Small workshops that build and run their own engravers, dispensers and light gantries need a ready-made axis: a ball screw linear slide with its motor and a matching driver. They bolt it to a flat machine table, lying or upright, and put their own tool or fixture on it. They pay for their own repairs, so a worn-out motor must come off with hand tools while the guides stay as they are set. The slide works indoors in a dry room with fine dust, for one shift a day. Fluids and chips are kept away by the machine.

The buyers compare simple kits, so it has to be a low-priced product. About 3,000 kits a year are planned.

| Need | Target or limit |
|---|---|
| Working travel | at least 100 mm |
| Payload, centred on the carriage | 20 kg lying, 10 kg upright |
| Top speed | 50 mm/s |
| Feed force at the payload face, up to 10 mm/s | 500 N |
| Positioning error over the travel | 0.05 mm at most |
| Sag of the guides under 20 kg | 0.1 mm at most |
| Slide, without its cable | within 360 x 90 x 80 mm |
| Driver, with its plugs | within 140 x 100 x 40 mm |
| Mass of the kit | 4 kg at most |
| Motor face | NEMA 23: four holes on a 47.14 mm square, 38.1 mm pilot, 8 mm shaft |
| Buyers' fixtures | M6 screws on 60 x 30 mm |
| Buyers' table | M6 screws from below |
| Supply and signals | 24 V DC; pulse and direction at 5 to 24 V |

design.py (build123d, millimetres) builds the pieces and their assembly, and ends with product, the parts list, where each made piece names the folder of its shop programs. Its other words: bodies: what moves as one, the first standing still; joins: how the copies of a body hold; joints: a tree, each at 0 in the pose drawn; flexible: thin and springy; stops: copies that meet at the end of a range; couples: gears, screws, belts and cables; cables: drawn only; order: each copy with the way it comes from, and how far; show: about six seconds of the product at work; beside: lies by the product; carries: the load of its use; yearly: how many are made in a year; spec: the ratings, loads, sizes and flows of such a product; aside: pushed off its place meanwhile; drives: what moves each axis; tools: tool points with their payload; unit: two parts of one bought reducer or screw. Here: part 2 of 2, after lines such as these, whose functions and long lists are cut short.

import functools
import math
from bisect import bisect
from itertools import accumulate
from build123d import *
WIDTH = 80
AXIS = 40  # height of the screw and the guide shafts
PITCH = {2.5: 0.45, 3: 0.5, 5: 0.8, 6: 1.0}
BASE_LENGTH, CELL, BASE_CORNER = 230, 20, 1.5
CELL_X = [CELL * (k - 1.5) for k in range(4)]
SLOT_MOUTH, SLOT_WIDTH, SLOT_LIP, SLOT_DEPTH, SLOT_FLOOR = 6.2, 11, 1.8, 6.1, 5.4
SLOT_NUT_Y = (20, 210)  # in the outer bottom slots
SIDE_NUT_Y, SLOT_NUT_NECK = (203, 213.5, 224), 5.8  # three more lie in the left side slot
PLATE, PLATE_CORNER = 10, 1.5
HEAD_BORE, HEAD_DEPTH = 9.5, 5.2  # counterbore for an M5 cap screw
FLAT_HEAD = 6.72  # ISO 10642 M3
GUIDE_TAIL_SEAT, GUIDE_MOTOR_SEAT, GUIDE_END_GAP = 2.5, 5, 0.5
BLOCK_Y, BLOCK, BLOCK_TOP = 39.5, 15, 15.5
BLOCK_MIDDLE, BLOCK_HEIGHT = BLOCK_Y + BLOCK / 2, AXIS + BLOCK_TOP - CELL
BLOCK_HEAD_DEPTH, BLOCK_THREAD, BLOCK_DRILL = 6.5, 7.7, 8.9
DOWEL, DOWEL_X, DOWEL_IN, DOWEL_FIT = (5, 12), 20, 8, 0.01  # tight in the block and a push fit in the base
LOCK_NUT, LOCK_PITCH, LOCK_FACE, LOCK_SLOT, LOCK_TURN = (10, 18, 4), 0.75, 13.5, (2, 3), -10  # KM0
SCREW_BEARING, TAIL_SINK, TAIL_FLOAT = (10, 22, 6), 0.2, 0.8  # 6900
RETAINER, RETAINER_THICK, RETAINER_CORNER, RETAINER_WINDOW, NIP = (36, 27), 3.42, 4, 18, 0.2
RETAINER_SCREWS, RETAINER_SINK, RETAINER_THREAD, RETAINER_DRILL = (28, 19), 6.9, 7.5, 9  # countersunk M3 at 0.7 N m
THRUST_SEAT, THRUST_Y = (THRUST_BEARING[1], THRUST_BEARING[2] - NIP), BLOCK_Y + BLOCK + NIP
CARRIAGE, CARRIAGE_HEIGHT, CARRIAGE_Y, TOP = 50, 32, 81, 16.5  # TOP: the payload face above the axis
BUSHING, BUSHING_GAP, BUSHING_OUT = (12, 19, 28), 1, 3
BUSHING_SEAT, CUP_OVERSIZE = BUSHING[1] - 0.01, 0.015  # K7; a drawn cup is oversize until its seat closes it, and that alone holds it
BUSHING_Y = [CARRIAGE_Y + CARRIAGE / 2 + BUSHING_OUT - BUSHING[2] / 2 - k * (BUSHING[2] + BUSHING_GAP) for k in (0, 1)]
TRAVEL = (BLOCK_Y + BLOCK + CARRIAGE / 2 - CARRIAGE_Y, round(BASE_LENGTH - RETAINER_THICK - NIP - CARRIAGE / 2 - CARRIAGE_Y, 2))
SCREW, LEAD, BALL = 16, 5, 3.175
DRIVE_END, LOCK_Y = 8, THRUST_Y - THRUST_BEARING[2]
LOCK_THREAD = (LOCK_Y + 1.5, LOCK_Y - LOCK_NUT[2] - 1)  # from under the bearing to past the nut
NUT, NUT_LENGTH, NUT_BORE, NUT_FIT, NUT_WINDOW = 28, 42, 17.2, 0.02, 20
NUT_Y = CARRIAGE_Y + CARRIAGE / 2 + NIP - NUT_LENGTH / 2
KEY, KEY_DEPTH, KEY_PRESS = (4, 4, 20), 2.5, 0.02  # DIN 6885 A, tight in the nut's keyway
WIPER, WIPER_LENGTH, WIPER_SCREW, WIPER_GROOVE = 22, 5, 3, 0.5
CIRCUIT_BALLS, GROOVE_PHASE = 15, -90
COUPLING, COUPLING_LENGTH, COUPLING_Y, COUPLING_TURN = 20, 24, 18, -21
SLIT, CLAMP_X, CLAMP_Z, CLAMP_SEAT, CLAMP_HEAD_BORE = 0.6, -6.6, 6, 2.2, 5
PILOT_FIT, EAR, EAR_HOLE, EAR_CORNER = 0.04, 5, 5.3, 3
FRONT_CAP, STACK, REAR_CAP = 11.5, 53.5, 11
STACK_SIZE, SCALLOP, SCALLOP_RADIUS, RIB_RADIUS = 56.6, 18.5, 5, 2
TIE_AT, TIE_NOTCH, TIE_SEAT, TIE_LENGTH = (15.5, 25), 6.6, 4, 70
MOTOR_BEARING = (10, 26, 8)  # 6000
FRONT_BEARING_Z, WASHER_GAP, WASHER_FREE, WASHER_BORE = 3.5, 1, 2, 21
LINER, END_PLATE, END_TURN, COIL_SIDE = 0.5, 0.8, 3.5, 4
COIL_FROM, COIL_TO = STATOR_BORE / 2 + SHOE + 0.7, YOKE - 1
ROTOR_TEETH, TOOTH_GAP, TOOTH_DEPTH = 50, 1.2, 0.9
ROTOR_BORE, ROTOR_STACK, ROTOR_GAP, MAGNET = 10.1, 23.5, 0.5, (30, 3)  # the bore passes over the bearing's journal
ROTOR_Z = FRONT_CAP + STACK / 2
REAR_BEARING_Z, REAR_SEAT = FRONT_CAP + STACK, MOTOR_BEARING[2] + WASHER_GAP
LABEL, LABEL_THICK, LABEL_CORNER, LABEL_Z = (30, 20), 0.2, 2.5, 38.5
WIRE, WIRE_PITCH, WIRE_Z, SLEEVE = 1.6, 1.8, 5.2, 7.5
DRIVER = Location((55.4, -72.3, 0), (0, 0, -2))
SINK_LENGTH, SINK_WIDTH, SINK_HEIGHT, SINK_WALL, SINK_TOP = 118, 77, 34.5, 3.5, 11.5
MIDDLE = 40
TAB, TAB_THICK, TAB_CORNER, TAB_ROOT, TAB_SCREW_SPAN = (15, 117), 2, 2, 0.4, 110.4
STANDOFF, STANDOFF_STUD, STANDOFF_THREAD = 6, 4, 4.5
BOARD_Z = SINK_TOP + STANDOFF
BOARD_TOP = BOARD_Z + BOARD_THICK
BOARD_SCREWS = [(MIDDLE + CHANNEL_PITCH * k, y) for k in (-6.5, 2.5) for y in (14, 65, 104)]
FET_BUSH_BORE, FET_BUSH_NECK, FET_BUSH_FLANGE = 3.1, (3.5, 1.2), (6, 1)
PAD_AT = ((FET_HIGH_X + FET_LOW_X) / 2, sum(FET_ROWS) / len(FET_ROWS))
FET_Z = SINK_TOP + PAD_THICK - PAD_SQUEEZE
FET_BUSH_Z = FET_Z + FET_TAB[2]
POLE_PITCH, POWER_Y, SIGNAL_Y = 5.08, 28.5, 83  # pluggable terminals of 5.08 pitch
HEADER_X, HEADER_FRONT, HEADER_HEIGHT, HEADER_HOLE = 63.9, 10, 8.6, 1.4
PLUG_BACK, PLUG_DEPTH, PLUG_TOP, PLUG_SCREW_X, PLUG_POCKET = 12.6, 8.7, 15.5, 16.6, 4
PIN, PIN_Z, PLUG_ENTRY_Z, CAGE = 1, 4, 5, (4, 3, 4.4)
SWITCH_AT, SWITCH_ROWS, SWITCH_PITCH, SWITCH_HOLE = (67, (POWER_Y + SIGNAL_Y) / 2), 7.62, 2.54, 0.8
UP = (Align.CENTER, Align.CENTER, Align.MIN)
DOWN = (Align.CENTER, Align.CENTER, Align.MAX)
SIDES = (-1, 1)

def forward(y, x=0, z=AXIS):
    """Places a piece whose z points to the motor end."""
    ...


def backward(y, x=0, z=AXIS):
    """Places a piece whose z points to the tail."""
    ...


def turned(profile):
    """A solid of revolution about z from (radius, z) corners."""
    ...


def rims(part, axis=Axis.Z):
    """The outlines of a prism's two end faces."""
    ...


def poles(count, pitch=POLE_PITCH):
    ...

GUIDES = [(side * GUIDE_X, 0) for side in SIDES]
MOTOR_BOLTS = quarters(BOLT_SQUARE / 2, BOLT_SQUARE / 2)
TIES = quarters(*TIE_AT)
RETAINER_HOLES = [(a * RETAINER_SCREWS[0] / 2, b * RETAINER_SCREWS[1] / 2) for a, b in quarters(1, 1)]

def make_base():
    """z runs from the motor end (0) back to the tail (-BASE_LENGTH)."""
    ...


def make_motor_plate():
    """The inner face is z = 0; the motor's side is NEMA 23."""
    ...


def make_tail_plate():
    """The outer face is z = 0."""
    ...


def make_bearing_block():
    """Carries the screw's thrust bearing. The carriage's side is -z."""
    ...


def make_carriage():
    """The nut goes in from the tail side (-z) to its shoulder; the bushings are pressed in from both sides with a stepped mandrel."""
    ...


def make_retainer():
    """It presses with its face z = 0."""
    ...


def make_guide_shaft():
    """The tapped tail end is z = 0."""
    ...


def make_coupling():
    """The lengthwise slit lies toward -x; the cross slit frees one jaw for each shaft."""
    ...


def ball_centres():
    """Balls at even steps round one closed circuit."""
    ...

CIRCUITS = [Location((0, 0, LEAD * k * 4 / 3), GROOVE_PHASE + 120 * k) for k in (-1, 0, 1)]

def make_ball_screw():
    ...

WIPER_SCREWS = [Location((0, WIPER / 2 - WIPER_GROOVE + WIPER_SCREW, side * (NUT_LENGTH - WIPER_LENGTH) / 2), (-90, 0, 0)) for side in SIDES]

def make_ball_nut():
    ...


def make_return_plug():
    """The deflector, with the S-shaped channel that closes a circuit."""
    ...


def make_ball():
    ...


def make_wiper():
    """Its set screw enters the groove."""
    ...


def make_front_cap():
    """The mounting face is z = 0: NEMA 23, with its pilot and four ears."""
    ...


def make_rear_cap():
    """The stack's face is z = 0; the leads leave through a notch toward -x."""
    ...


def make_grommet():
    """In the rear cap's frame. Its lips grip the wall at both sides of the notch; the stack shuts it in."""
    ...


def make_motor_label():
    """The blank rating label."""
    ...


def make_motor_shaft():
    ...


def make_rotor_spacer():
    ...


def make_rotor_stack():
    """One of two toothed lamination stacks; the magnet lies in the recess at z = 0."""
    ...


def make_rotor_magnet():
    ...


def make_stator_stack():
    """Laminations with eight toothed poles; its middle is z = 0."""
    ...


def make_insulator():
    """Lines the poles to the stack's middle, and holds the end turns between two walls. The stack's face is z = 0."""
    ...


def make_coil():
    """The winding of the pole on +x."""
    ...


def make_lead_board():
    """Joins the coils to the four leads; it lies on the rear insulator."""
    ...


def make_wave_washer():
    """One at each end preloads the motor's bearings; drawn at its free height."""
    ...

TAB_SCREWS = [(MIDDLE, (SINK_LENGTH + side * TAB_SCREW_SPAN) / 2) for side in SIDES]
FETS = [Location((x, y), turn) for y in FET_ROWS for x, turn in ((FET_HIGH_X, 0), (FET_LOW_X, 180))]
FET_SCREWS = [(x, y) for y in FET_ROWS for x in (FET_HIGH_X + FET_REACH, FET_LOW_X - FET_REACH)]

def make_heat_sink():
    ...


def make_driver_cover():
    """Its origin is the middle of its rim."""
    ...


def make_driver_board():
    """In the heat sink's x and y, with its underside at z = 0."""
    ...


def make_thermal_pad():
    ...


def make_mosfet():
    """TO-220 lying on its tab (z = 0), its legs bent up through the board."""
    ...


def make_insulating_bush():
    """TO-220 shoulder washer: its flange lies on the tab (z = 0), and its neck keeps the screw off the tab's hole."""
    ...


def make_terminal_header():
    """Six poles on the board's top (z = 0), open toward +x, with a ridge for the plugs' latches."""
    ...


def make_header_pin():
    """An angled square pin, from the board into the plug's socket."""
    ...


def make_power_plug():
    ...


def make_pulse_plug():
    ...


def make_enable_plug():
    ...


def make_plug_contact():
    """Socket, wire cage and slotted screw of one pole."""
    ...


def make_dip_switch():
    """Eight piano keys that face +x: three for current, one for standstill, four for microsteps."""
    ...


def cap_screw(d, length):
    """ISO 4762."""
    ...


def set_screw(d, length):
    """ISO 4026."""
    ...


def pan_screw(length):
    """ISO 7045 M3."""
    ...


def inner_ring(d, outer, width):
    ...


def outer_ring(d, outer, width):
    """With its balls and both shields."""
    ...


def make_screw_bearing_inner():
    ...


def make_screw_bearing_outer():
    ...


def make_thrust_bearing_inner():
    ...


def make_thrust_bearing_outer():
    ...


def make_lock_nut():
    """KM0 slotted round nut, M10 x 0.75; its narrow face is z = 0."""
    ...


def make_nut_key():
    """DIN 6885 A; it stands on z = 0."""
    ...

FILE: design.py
def make_dowel():
    """ISO 2338."""
    with BuildPart() as part:
        Cylinder(DOWEL[0] / 2, DOWEL[1], align=UP)
        chamfer(rims(part.part), 0.1 * DOWEL[0])
    return part.part


def make_motor_bearing_inner():
    return inner_ring(*MOTOR_BEARING)


def make_motor_bearing_outer():
    return outer_ring(*MOTOR_BEARING)


def make_ball_bushing():
    a, r, h = BUSHING[0] / 2 + 0.02, (BUSHING[1] + CUP_OVERSIZE) / 2, BUSHING[2] / 2
    return turned([(a, 0.5 - h), (a + 1.2, 0.5 - h), (a + 1.2, -h), (r - 0.4, -h), (r, 0.8 - h), (r, h - 0.8), (r - 0.4, h), (a + 1.2, h), (a + 1.2, h - 0.5), (a, h - 0.5)])


def make_slot_nut():
    """M6 sliding nut of the 20 series; its shoulders are z = 0."""
    side = [(SLOT_NUT_NECK / 2, -1), (SLOT_NUT_NECK / 2, 0), (5, 0), (5, 1.6), (3, 3.6)]
    with BuildPart() as part:
        with BuildSketch(Plane.XZ):
            Polygon(*side, *[(-x, z) for x, z in side[::-1]], align=None)
        extrude(amount=5, both=True)
        Hole(3)
    return part.part


def make_board_spacer():
    """A hexagon standoff, M3 stud below and M3 thread above."""
    with BuildPart() as part:
        with BuildSketch():
            RegularPolygon(2.5, 6, major_radius=False)
        extrude(amount=STANDOFF)
        Cylinder(1.5, STANDOFF_STUD, align=DOWN)
        with Locations((0, 0, STANDOFF)):
            Hole(1.5, STANDOFF_THREAD)
    return part.part


def make_plate_screw():
    return cap_screw(5, 20)


def make_guide_screw():
    return cap_screw(5, 12)


def make_block_screw():
    return cap_screw(5, 20)


def make_retainer_screw():
    """ISO 10642 M3 x 10; the top of its head is z = 0."""
    with BuildPart() as part:
        add(turned([(0, -10), (1.2, -10), (1.5, -9.7), (1.5, 1.5 - FLAT_HEAD / 2), (FLAT_HEAD / 2, 0), (0, 0)]))
        with BuildSketch():
            RegularPolygon(1, 6, major_radius=False)
        extrude(amount=-1.3, mode=Mode.SUBTRACT)
    return part.part


def make_motor_screw():
    return cap_screw(5, 14)


def make_clamp_screw():
    return cap_screw(2.5, 8)


def make_wiper_screw():
    return set_screw(2.5, WIPER_SCREW)


def make_tie_screw():
    return pan_screw(TIE_LENGTH)


def make_board_screw():
    return pan_screw(5)


def make_mosfet_screw():
    return pan_screw(8)


def make_cover_screw():
    return pan_screw(6)


# ================================================================ assembly
MOTOR = forward(-PLATE)
REAR = MOTOR * Location((0, 0, FRONT_CAP + STACK))
ROTOR = MOTOR * Location((0, 0, ROTOR_Z))
NUT_PLACE = forward(NUT_Y)
COUPLING_PLACE = forward(COUPLING_Y) * Rotation(0, 0, COUPLING_TURN)
FLIP = Rotation(180, 0, 0)
TAIL = BASE_LENGTH + PLATE
TAIL_BEARING, THRUST_PLACE = backward(BASE_LENGTH + TAIL_SINK), forward(THRUST_Y)
RETAINERS = [backward(THRUST_Y), backward(NUT_Y + NUT_LENGTH / 2)]
SLOT_NUTS = [Location((x, y, SLOT_LIP)) for x in CELL_X[::3] for y in SLOT_NUT_Y]
SLOT_NUTS += [Location((SLOT_LIP - WIDTH / 2, y, (CELL - SLOT_MOUTH + SLOT_NUT_NECK) / 2), (0, 90, 0)) for y in SIDE_NUT_Y]
MOTOR_BEARINGS = [MOTOR * Location((0, 0, z)) for z in (FRONT_BEARING_Z, REAR_BEARING_Z)]
WAVE_WASHERS = [ROTOR * turn * Location((0, 0, STACK / 2 + MOTOR_BEARING[2] + (WASHER_GAP - WASHER_FREE) / 2)) for turn in (Location(), FLIP)]
POWER, SIGNAL = (DRIVER * Location((HEADER_X, y, BOARD_TOP)) for y in (POWER_Y, SIGNAL_Y))
PULSE, ENABLE = (SIGNAL * Location((0, k * POLE_PITCH, 0)) for k in (1, -2))


def pole_places(place, count):
    return [place * Location((0, y, 0)) for y in poles(count)]


def copies(piece, places):
    return [place * piece for place in places]


if __name__ == "__main__":
    assembly = Compound(children=[
        forward(0, z=CELL / 2) * make_base(),  # Base-1
        forward(0) * make_motor_plate(),  # Motor plate-1
        forward(TAIL) * make_tail_plate(),  # Tail plate-1
        forward(BLOCK_MIDDLE) * make_bearing_block(),  # Bearing block-1
        *copies(make_guide_shaft(), [backward(BASE_LENGTH + GUIDE_TAIL_SEAT, x) for x, _ in GUIDES]),  # Guide shaft
        *copies(make_plate_screw(), [backward(TAIL - HEAD_DEPTH, x, CELL / 2) for x in CELL_X] + [forward(HEAD_DEPTH - PLATE, x, CELL / 2) for x in CELL_X]),  # Plate screw
        *copies(make_guide_screw(), [backward(TAIL - HEAD_DEPTH, x) for x, _ in GUIDES]),  # Guide screw
        *copies(make_dowel(), [Location((side * DOWEL_X, BLOCK_MIDDLE, CELL + DOWEL_IN - DOWEL[1])) for side in SIDES]),  # Dowel
        *copies(make_block_screw(), [Location((x, BLOCK_MIDDLE, BLOCK_HEAD_DEPTH)) * FLIP for x in CELL_X]),  # Block screw
        *copies(make_slot_nut(), SLOT_NUTS),  # Slot nut
        TAIL_BEARING * make_screw_bearing_outer(),  # Screw bearing outer-1
        TAIL_BEARING * make_screw_bearing_inner(),  # Screw bearing inner-1
        THRUST_PLACE * make_thrust_bearing_outer(),  # Thrust bearing outer-1
        THRUST_PLACE * make_thrust_bearing_inner(),  # Thrust bearing inner-1
        forward(LOCK_Y) * Rotation(0, 0, LOCK_TURN) * make_lock_nut(),  # Lock nut-1
        *copies(make_retainer(), RETAINERS),  # Retainer
        *copies(make_retainer_screw(), [place * Location((x, y, RETAINER_THICK - (RETAINER_SINK - FLAT_HEAD) / 2)) for place in RETAINERS for x, y in RETAINER_HOLES]),  # Retainer screw
        forward(CARRIAGE_Y) * make_carriage(),  # Carriage-1
        *copies(make_ball_bushing(), [forward(y, x) for y in BUSHING_Y for x, _ in GUIDES]),  # Ball bushing
        Location((0, NUT_Y, AXIS - NUT / 2 + KEY_DEPTH - KEY[1])) * make_nut_key(),  # Nut key-1
        NUT_PLACE * make_ball_screw(),  # Ball screw-1
        NUT_PLACE * make_ball_nut(),  # Ball nut-1
        *copies(make_return_plug(), [NUT_PLACE * circuit for circuit in CIRCUITS]),  # Return plug
        *copies(make_ball(), [NUT_PLACE * circuit * Location(at) for circuit in CIRCUITS for at in ball_centres()]),  # Ball
        *copies(make_wiper(), [NUT_PLACE * turn * Location((0, 0, NUT_LENGTH / 2 - WIPER_LENGTH)) for turn in (Location(), FLIP)]),  # Wiper
        *copies(make_wiper_screw(), [NUT_PLACE * place for place in WIPER_SCREWS]),  # Wiper screw
        COUPLING_PLACE * make_coupling(),  # Coupling-1
        *copies(make_clamp_screw(), [COUPLING_PLACE * Location((CLAMP_X, CLAMP_SEAT, side * CLAMP_Z), (-90, 0, 0)) for side in SIDES]),  # Clamp screw
        MOTOR * make_front_cap(),  # Front cap-1
        REAR * make_rear_cap(),  # Rear cap-1
        REAR * make_grommet(),  # Grommet-1
        ROTOR * make_stator_stack(),  # Stator stack-1
        MOTOR * Location((0, STACK_SIZE / 2, LABEL_Z), (-90, 0, 0)) * make_motor_label(),  # Motor label-1
        *copies(make_insulator(), [ROTOR * turn * Location((0, 0, STACK / 2)) for turn in (FLIP, Location())]),  # Insulator
        *copies(make_coil(), [ROTOR * Rotation(0, 0, 45 * k) for k in range(8)]),  # Coil
        REAR * Location((0, 0, END_TURN)) * make_lead_board(),  # Lead board-1
        MOTOR * Rotation(0, 0, COUPLING_TURN + 90) * make_motor_shaft(),  # Motor shaft-1
        *copies(make_rotor_stack(), [ROTOR * turn * Location((0, 0, ROTOR_GAP / 2)) for turn in (FLIP, Rotation(0, 0, 180 / ROTOR_TEETH))]),  # Rotor stack
        ROTOR * Location((0, 0, -MAGNET[1] / 2)) * make_rotor_magnet(),  # Rotor magnet-1
        *copies(make_rotor_spacer(), [ROTOR * turn * Location((0, 0, ROTOR_STACK + ROTOR_GAP / 2)) for turn in (FLIP, Location())]),  # Rotor spacer
        *copies(make_motor_bearing_outer(), MOTOR_BEARINGS),  # Motor bearing outer
        *copies(make_motor_bearing_inner(), MOTOR_BEARINGS),  # Motor bearing inner
        *copies(make_wave_washer(), WAVE_WASHERS),  # Wave washer
        *copies(make_tie_screw(), [MOTOR * Location((x, y, TIE_SEAT)) * FLIP for x, y in TIES]),  # Tie screw
        *copies(make_motor_screw(), [MOTOR * Location((x, y, EAR)) for x, y in MOTOR_BOLTS]),  # Motor screw
        DRIVER * make_heat_sink(),  # Heat sink-1
        DRIVER * Location((*PAD_AT, SINK_TOP)) * make_thermal_pad(),  # Thermal pad-1
        DRIVER * Location((0, 0, BOARD_Z)) * make_driver_board(),  # Driver board-1
        *copies(make_mosfet(), [DRIVER * Location((0, 0, FET_Z)) * place for place in FETS]),  # MOSFET
        *copies(make_insulating_bush(), [DRIVER * Location((x, y, FET_BUSH_Z)) for x, y in FET_SCREWS]),  # Insulating bush
        *copies(make_mosfet_screw(), [DRIVER * Location((x, y, FET_BUSH_Z + FET_BUSH_FLANGE[1])) for x, y in FET_SCREWS]),  # MOSFET screw
        *copies(make_terminal_header(), [POWER, SIGNAL]),  # Terminal header
        *copies(make_header_pin(), pole_places(POWER, 6) + pole_places(SIGNAL, 6)),  # Header pin
        DRIVER * Location((*SWITCH_AT, BOARD_TOP)) * make_dip_switch(),  # DIP switch-1
        *copies(make_board_spacer(), [DRIVER * Location((x, y, SINK_TOP)) for x, y in BOARD_SCREWS]),  # Board spacer
        *copies(make_board_screw(), [DRIVER * Location((x, y, BOARD_TOP)) for x, y in BOARD_SCREWS]),  # Board screw
        DRIVER * Location((MIDDLE, SINK_LENGTH / 2, SINK_TOP)) * make_driver_cover(),  # Driver cover-1
        *copies(make_cover_screw(), [DRIVER * Location((x, y, SINK_TOP + TAB_THICK)) for x, y in TAB_SCREWS]),  # Cover screw
        POWER * make_power_plug(),  # Power plug-1
        PULSE * make_pulse_plug(),  # Pulse plug-1
        ENABLE * make_enable_plug(),  # Enable plug-1
        *copies(make_plug_contact(), pole_places(POWER, 6)),  # Power plug contact
        *copies(make_plug_contact(), pole_places(PULSE, 4)),  # Pulse plug contact
        *copies(make_plug_contact(), pole_places(ENABLE, 2)),  # Enable plug contact
    ])


# ================================================================ product
def names(piece, count, first=1):
    return [f"{piece}-{k}" for k in range(first, first + count)]


def made(folder, material, finish):
    return {"folder": folder, "material": material, "finish": finish}


def unit(name, material, finish, grams):
    return {"bought": name, "material": material, "finish": finish, "grams": grams}


def screw(name, finish="blackened steel"):
    return {"bought": name, "finish": finish}


def threaded(male, z0, z1, d=3, pitch=PITCH[3]):
    return {"male": male, "d": d, "pitch": pitch, "from": [0, 0, z0], "to": [0, 0, z1]}


def put(what, way=None, travel=None):
    step = {"put": [what] if isinstance(what, str) else what}
    return step | {"from": list(way), "travel": travel} if way else step


def on(place, point, way):
    """A cable's point and direction, given in a piece's frame."""
    at = (place * Location(point)).position
    to = (place * Location(Vector(point) + Vector(way).normalized())).position - at
    return ["frame", [round(v, 2) for v in at], [round(v, 3) for v in to]]


BLACK, GREEN = "#1d1d21 anodised aluminium", "#5fc47a plastic"
BALL_SCREW_SET = "1605 ball screw set, rolled C7, 58 HRC, cylindrical nut with keyway, ends machined"
ANGULAR = "3000-2RS double-row angular contact ball bearing 10 x 26 x 12, C 5.7 kN, C0 3.25 kN"
STATOR = "57 mm hybrid stepper motor stator, wound, 2 phases, 1.8 deg, 3 A, 1 ohm, 1.3 N m"
MAGNET_ROTOR = "57 mm hybrid stepper motor rotor, 50 teeth"
HEADER = "pluggable terminal header, 6 poles, 5.08 pitch, 300 V 15 A"
TO_MOTOR, TO_TAIL, ABOVE, BELOW = (0, -1, 0), (0, 1, 0), (0, 0, 1), (0, 0, -1)
TO_PLUGS = on(DRIVER, (0, 0, 0), (1, 0, 0))[2]
TO_CLAMP = on(COUPLING_PLACE, (0, 0, 0), (0, 1, 0))[2]
NUT_PARTS = ["Ball nut-1", *names("Return plug", 3), *names("Ball", 3 * CIRCUIT_BALLS), *names("Wiper", 2), *names("Wiper screw", 2)]
CARRIAGE_PARTS = ["Carriage-1", *names("Ball bushing", 4), "Nut key-1", "Retainer-2", *names("Retainer screw", 4, 5), *NUT_PARTS]
RUN_BACK = 20 * LEAD  # the carriage makes way for the key at the block's retainer
STATOR_PARTS = ["Stator stack-1", *names("Insulator", 2), *names("Coil", 8), "Lead board-1"]
ROTOR_PARTS = [*names("Rotor stack", 2), "Rotor magnet-1"]
PLUGS = {"Power plug": 6, "Pulse plug": 4, "Enable plug": 2}

# 1.3 N m holding and 0.9 N m running slowly, through a 5 mm lead at 90 %; about half of that at the top speed of 600 rpm
THRUST_PER_NM, MOTOR_RPM = 0.9 * 2000 * math.pi / LEAD, 600
PAYLOAD, LIFT = 20, 10  # kg, lying and upright

# The sleeve drops from the motor, lies in a loop on the table, and runs under the motor and round the driver to the power plug
LYING = SLEEVE / 2
SLEEVE_WAY = [((-39, -82.5, 42), (-0.75, -0.5, -0.4)), ((-56, -93, 31), (-0.7, -0.48, -0.55)), ((-78, -110, 15), (-0.73, -0.56, -0.4)),
              ((-103, -129, 6), (-0.79, -0.61, -0.15)), ((-108, -168, LYING), (0.61, -0.79, 0)), ((-69, -173, LYING), (0.79, 0.61, 0)),
              ((-64, -133, LYING), (-0.61, 0.79, 0)), ((-59, -94, LYING), (0.79, 0.61, 0)), ((20, -45, LYING), (0.82, 0.57, 0)),
              ((45, -5, LYING), (0, 1, 0)), ((45, 28, LYING), (0, 1, 0)), ((70, 53, LYING), (1, 0, 0)), ((122, 52, LYING), (1, 0, 0)),
              ((147, 27, LYING), (0, -1, 0)), ((147, -16, LYING), (0, -1, 0))]


def phase_lead(k, colour):
    """From the lead board through grommet and sleeve to a terminal of the power plug."""
    across, pole, entry = poles(4, WIRE_PITCH)[3 - k], poles(6)[3 - k], PLUG_BACK + PLUG_DEPTH
    way = [on(REAR, (-COIL_TO + 3, across, WIRE_Z), (-1, 0, 0)), on(REAR, (-STACK_SIZE / 2 - 1.5, across, WIRE_Z), (-1, 0, 0))]
    for at, heading in SLEEVE_WAY:
        core = Plane(at, z_dir=heading, x_dir=Vector(ABOVE).cross(Vector(heading)))
        way.append(on(core.location, (0, across, 0), (0, 0, 1)))
    way += [on(POWER, (entry + 7, pole, PLUG_ENTRY_Z - 7), ABOVE), on(POWER, (entry, pole, PLUG_ENTRY_Z), (-1, 0, 0)), on(POWER, (PLUG_SCREW_X - 1, pole, PLUG_ENTRY_Z), (-1, 0, 0))]
    return {"d": WIRE, "finish": f"{colour} plastic", "through": way}


product = {
    "name": "Ball screw linear slide with stepper motor and driver",
    "yearly": 3000,
    "pieces": {
        "Base": made("base", "aluminium 6063-T6", "#d9dad3 anodised aluminium"),
        "Motor plate": made("motor_plate", "aluminium 6061-T6", BLACK),
        "Tail plate": made("tail_plate", "aluminium 6061-T6", BLACK),
        "Bearing block": made("bearing_block", "aluminium 6061-T6", BLACK),
        "Carriage": made("carriage", "aluminium 6061-T6", BLACK),
        "Retainer": made("retainer", "structural steel S355", "blackened steel"),
        "Guide shaft": made("guide_shaft", "bearing steel 100Cr6", "chrome"),
        "Coupling": made("coupling", "aluminium 6061-T6", "#1ba3d6 anodised aluminium"),
        "Front cap": made("front_cap", "aluminium A380", "aluminium"),
        "Rear cap": made("rear_cap", "aluminium A380", "aluminium"),
        "Motor shaft": made("motor_shaft", "stainless steel 303", "stainless steel"),
        "Rotor spacer": made("rotor_spacer", "PA6-GF30", "black plastic"),
        "Grommet": made("grommet", "rubber NBR", "black rubber"),
        "Motor label": made("motor_label", "PET", "white plastic"),
        "Heat sink": made("heat_sink", "aluminium 6063-T6", BLACK),
        "Driver cover": made("driver_cover", "ABS V0", "#25262c plastic"),
        "Driver board": made("driver_board", "FR4", "green plastic"),
        "Thermal pad": made("thermal_pad", "silicone", "grey rubber"),  # filled silicone on glass cloth
        "Ball screw": unit(BALL_SCREW_SET, "steel", "steel", 252) | {"threads": [threaded(True, *(NUT_Y - y for y in LOCK_THREAD), LOCK_NUT[0], LOCK_PITCH)]},
        "Ball nut": unit(BALL_SCREW_SET, "steel", "steel", 93),
        "Return plug": unit(BALL_SCREW_SET, "acetal (POM)", "orange plastic", 0.6),
        "Ball": unit(BALL_SCREW_SET, "steel", "chrome", 0.13),
        "Wiper": unit(BALL_SCREW_SET, "PA6", "white plastic", 1),
        "Wiper screw": unit(BALL_SCREW_SET, "steel", "blackened steel", 0.1),
        "Ball bushing": unit("KH1228-P linear ball bearing 12 x 19 x 28, sealed at its outer end", "steel", "steel", 19),
        "Nut key": unit("DIN 6885 A parallel key 4 x 4 x 20", "steel", "steel", 2.4),
        "Thrust bearing outer": unit(ANGULAR, "steel", "steel", 21),
        "Thrust bearing inner": unit(ANGULAR, "steel", "steel", 9),
        "Lock nut": unit("KM0 slotted round lock nut M10 x 0.75", "steel", "blackened steel", 4) | {"threads": [threaded(False, 0, LOCK_NUT[2], LOCK_NUT[0], LOCK_PITCH)]},
        "Dowel": {"bought": "ISO2338 5x12"},
        "Screw bearing outer": {"bought": "BEARING 6900"},
        "Screw bearing inner": {"bought": "BEARING 6900"},
        "Motor bearing outer": {"bought": "BEARING 6000"},
        "Motor bearing inner": {"bought": "BEARING 6000"},
        "Stator stack": unit(STATOR, "electrical steel M400-50A", "#1e1d20 paint", 505),
        "Insulator": unit(STATOR, "PA6", "white plastic", 1.6),
        "Coil": unit(STATOR, "copper", "copper", 10),
        "Lead board": unit(STATOR, "FR4", "green plastic", 0.2),
        "Rotor stack": unit(MAGNET_ROTOR, "electrical steel M400-50A", "steel", 141),
        "Rotor magnet": unit(MAGNET_ROTOR, "steel", "nickel", 13),
        "Wave washer": unit(f"wave spring washer {WASHER_BORE} x 25.5 x 0.25, free height {WASHER_FREE}", "spring steel", "blackened steel", 0.3) | {"flexible": True},
        "Slot nut": unit("M6 sliding T-slot nut, 20 series", "steel", "zinc steel", 2),
        "MOSFET": unit("IRF540N MOSFET, TO-220, 100 V 33 A", "PBT-GF30", "black plastic", 2),
        "Insulating bush": unit("TO-220 insulating shoulder washer for M3, flange 6 x 1, neck 3.5 x 1.2", "PPS-GF40", "black plastic", 0.04),
        "Terminal header": unit(HEADER, "PA6", GREEN, 1.8),
        "Header pin": unit(HEADER, "brass C260", "nickel", 0.12),
        **{plug: unit(f"screw terminal plug, {count} poles, 5.08 pitch, 300 V 15 A", "PA6", GREEN, 0.9 * count) for plug, count in PLUGS.items()},
        **{f"{plug} contact": unit(f"screw terminal plug, {count} poles, 5.08 pitch, 300 V 15 A", "brass C260", "nickel", 1) for plug, count in PLUGS.items()},
        "DIP switch": unit("piano DIP switch, 8 ways, 24 V 25 mA", "PBT-GF30", "#1f5fa8 plastic", 2),
        "Board spacer": unit(f"hexagon standoff M3 x {STANDOFF} + {STANDOFF_STUD}, male-female", "brass C360", "brass", 1.1)
        | {"threads": [threaded(True, 0, -STANDOFF_STUD), threaded(False, STANDOFF, STANDOFF - STANDOFF_THREAD)]},
        # The lock nut and the block, clamp, retainer and MOSFET screws go in with medium threadlocker.
        "Plate screw": screw("ISO4762 M5x20"),
        "Guide screw": screw("ISO4762 M5x12"),
        "Block screw": screw("ISO4762 M5x20"),
        "Motor screw": screw("ISO4762 M5x14"),
        "Clamp screw": screw("ISO4762 M2.5x8"),
        "Retainer screw": screw("ISO10642 M3x10"),
        "Tie screw": unit(f"motor tie screw, pan head M3 x {TIE_LENGTH}", "steel", "zinc steel", 4.2)
        | {"threads": [threaded(True, 20 - TIE_LENGTH, -TIE_LENGTH)]},
        "Board screw": screw("ISO7045 M3x5", "zinc steel"),
        "MOSFET screw": screw("ISO7045 M3x8", "zinc steel"),
        "Cover screw": screw("ISO7045 M3x6"),
    },

    "bodies": {
        "frame": ["Base-1"],
        "carriage": CARRIAGE_PARTS,
        "spindle": ["Ball screw-1", "Screw bearing inner-1", "Thrust bearing inner-1", "Lock nut-1", "Coupling-1", *names("Clamp screw", 2), "Motor shaft-1", *ROTOR_PARTS,
                    *names("Rotor spacer", 2), *names("Motor bearing inner", 2)],
    },
    "joins": [
        *[[bushing, "Carriage-1", "press"] for bushing in names("Ball bushing", 4)],
        *[[dowel, "Bearing block-1", "press"] for dowel in names("Dowel", 2)],
        ["Nut key-1", "Ball nut-1", "press"],
        *[[part, "Motor shaft-1", "press"] for part in names("Rotor stack", 2) + names("Motor bearing inner", 2)],
        ["Screw bearing inner-1", "Ball screw-1", "press"],
        ["Coupling-1", "Ball screw-1", "clamp"],
        ["Coupling-1", "Motor shaft-1", "clamp"],
        *[[nut, "Base-1", "rests"] for nut in names("Slot nut", len(SLOT_NUTS))],
        *[[part, "Driver board-1", "solder"] for part in names("MOSFET", 8) + names("Header pin", 12) + ["DIP switch-1"]],
        ["Motor label-1", "Stator stack-1", "glue"],  # self-adhesive
        ["Thermal pad-1", "Heat sink-1", "glue"],  # self-adhesive on that side
        ["Power plug-1", "Terminal header-1", "snap"],
        ["Pulse plug-1", "Terminal header-2", "snap"],
        ["Enable plug-1", "Terminal header-2", "snap"],
    ],
    "joints": [
        {"name": "slide", "type": "slide", "on": "frame", "moves": "carriage", "at": [0, CARRIAGE_Y, AXIS], "axis": TO_TAIL, "range": TRAVEL},
        {"name": "spindle", "type": "hinge", "on": "frame", "moves": "spindle", "at": [0, BLOCK_Y, AXIS], "axis": TO_TAIL},
    ],
    "stops": [
        {"joint": "slide", "at": TRAVEL[0], "between": ["Carriage-1", "Bearing block-1"]},
        {"joint": "slide", "at": TRAVEL[1], "between": ["Retainer-2", "Tail plate-1"]},
    ],
    "couples": [{"follows": "spindle", "drive": "slide", "ratio": -360 / LEAD, "between": ["Ball screw-1", "Ball nut-1"], "unit": True}],
    "drives": [{"joint": "slide", "by": ["Stator stack-1", "Rotor stack-1"], "rated": round(0.9 * THRUST_PER_NM, -1), "peak": round(1.3 * THRUST_PER_NM, -1),
                "speed": MOTOR_RPM * LEAD / 60, "brake": False}],
    "tools": [{"on": "Carriage-1", "at": [0, CARRIAGE_Y, AXIS + TOP], "payload_kg": PAYLOAD}],
    "carries": [{"on": ["Carriage-1"], "newtons": 10 * PAYLOAD}],
    "beside": ["Heat sink-1"],
    # Supply: 24 V DC (20 to 50), 6.5 A, from the machine's supply and through its stop button, to GND and +V of the power plug. The kit draws 2.2 A at most;
    # a time-lag 3.15 A fuse in a clip, a MOSFET against swapped wires and a surge clamp guard the board.
    # Rails on the board: 24 V to both MOSFET bridges; 12 V, 0.1 A from the step-down converter to the gate drivers; 3.3 V, 50 mA to the logic.
    # Motor: two phases of 3 A, from bridges A and B (5.6 A peak) by four 0.5 mm2 leads in one sleeve. Two shunts sense the phase currents; a comparator trips at 7 A.
    # Inputs: pulse, direction and enable, 5 to 24 V, from the machine's controller by the signal plugs to three optocouplers at a constant 3.5 mA.
    # The axis has no brake, encoder, limit switch or fan: upright, its load sinks when the power is off unless the machine holds it.
    "cables": [
        *[phase_lead(k, colour) for k, colour in enumerate(("yellow", "blue", "red", "green"))],
        {"d": SLEEVE, "finish": "black rubber", "through": [on(Location(), at, heading) for at, heading in SLEEVE_WAY]},
    ],
    "order": [
        {"group": "rotor", "steps": [
            put("Motor shaft-1"),
            put(ROTOR_PARTS, TO_TAIL, 90),  # oiled, with the shaft standing on its thick rear end
            put("Rotor spacer-1", TO_TAIL, 45),
            put("Rotor spacer-2", TO_MOTOR, 20),
            put(["Motor bearing inner-1", "Motor bearing outer-1"], TO_TAIL, 45),
            put(["Motor bearing inner-2", "Motor bearing outer-2"], TO_MOTOR, 15),
        ]},
        # The stator's leads are threaded through the grommet before the cap goes on
        {"group": "rear cap", "steps": [put("Rear cap-1"), put("Wave washer-1", TO_TAIL, 15), put("Grommet-1", TO_TAIL, 15)]},
        {"group": "motor", "steps": [
            put("Front cap-1"),
            put("Wave washer-2", TO_MOTOR, 15),
            put("@rotor", TO_MOTOR, 45),
            put(STATOR_PARTS, TO_MOTOR, 75),
            put("@rear cap", TO_MOTOR, 15),
            put(names("Tie screw", 4), TO_TAIL, 80),
            put("Motor label-1", ABOVE, 5),
        ]},
        {"group": "bearing block", "steps": [put("Bearing block-1"), put(names("Dowel", 2), BELOW, 15)]},
        {"group": "carriage", "steps": [
            put("Carriage-1"),
            put(names("Ball bushing", 2), TO_TAIL, 30),
            put(names("Ball bushing", 2, 3), TO_MOTOR, 30),
            put(["Ball screw-1", *NUT_PARTS], TO_TAIL, 95),
            put("Nut key-1", BELOW, 10),
            put("Retainer-2", TO_TAIL, 140),
            put(names("Retainer screw", 4, 5), TO_TAIL, 20),
            put(["Screw bearing outer-1", "Screw bearing inner-1"], TO_TAIL, 12),
            # The lock nut is tightened in the open: in the block's window no spanner reaches it.
            put("Retainer-1", TO_MOTOR, 45),
            put(["Thrust bearing outer-1", "Thrust bearing inner-1"], TO_MOTOR, 40),
            put("Lock nut-1", TO_MOTOR, 30),
            put("@bearing block", TO_MOTOR, 40),
            put(names("Retainer screw", 4), TO_TAIL, 20) | {"aside": {part: [0, RUN_BACK, 0] for part in CARRIAGE_PARTS}},
        ]},
        {"group": "base", "steps": [put("Base-1"), put("@carriage", ABOVE, 15), put(names("Block screw", 4), BELOW, 30)]},
        {"group": "board", "steps": [
            put("Driver board-1"),
            put(["Terminal header-1", *names("Header pin", 6)], ABOVE, 8),
            put(["Terminal header-2", *names("Header pin", 6, 7)], ABOVE, 8),
            put("DIP switch-1", ABOVE, 8),
        ]},
        put("@base"),
        put(["Slot nut-2", "Slot nut-4", *names("Slot nut", 3, 5)], TO_TAIL, 40),
        put(["Slot nut-1", "Slot nut-3"], TO_MOTOR, 30),
        # The dowelled block is the datum: it lines up the shafts, the shafts the end plates, and the screw the motor.
        put(names("Guide shaft", 2), TO_TAIL, 240),
        put("Tail plate-1", TO_TAIL, 20),
        put(names("Guide screw", 2), TO_TAIL, 20),
        put(names("Plate screw", 4), TO_TAIL, 30),
        put("Coupling-1", TO_MOTOR, 20),
        put("Motor plate-1", TO_MOTOR, 20),
        put(names("Plate screw", 4, 5), TO_MOTOR, 30),
        put("@motor", TO_MOTOR, 35),
        put(names("Clamp screw", 2), TO_CLAMP, 20),
        put(names("Motor screw", 4), TO_MOTOR, 85),
        put("Heat sink-1", ABOVE, 40),
        put("Thermal pad-1", ABOVE, 30),
        put(names("Board spacer", 6), ABOVE, 30),
        # A template on the standoffs holds the MOSFETs' legs to the board's pattern while the tabs are screwed down.
        put(names("MOSFET", 8), ABOVE, 30),
        put(names("Insulating bush", 8), ABOVE, 30),
        put(names("MOSFET screw", 8), ABOVE, 30),
        # The legs are soldered from above once the board is screwed down, so they carry no load.
        put("@board", ABOVE, 30),
        put(names("Board screw", 6), ABOVE, 30),
        put("Driver cover-1", ABOVE, 30),
        put(names("Cover screw", 2), ABOVE, 30),
        *[put([f"{plug}-1", *names(f"{plug} contact", count)], TO_PLUGS, 20) for plug, count in PLUGS.items()],
    ],
    "show": [
        {"move": {"slide": 118}, "seconds": 2.6},
        {"move": {"slide": 60}, "seconds": 1.4},
        {"move": {"slide": 0}, "seconds": 1.6},
    ],
    # 2.9 kg for the stage and 0.28 kg for the driver, both estimates
    "spec": {"grams": 3180, "volts": 24, "mates": [["Motor plate-1", "NEMA 23"]], "loads": [{"joint": "slide", "newtons": 10 * LIFT}]},
}
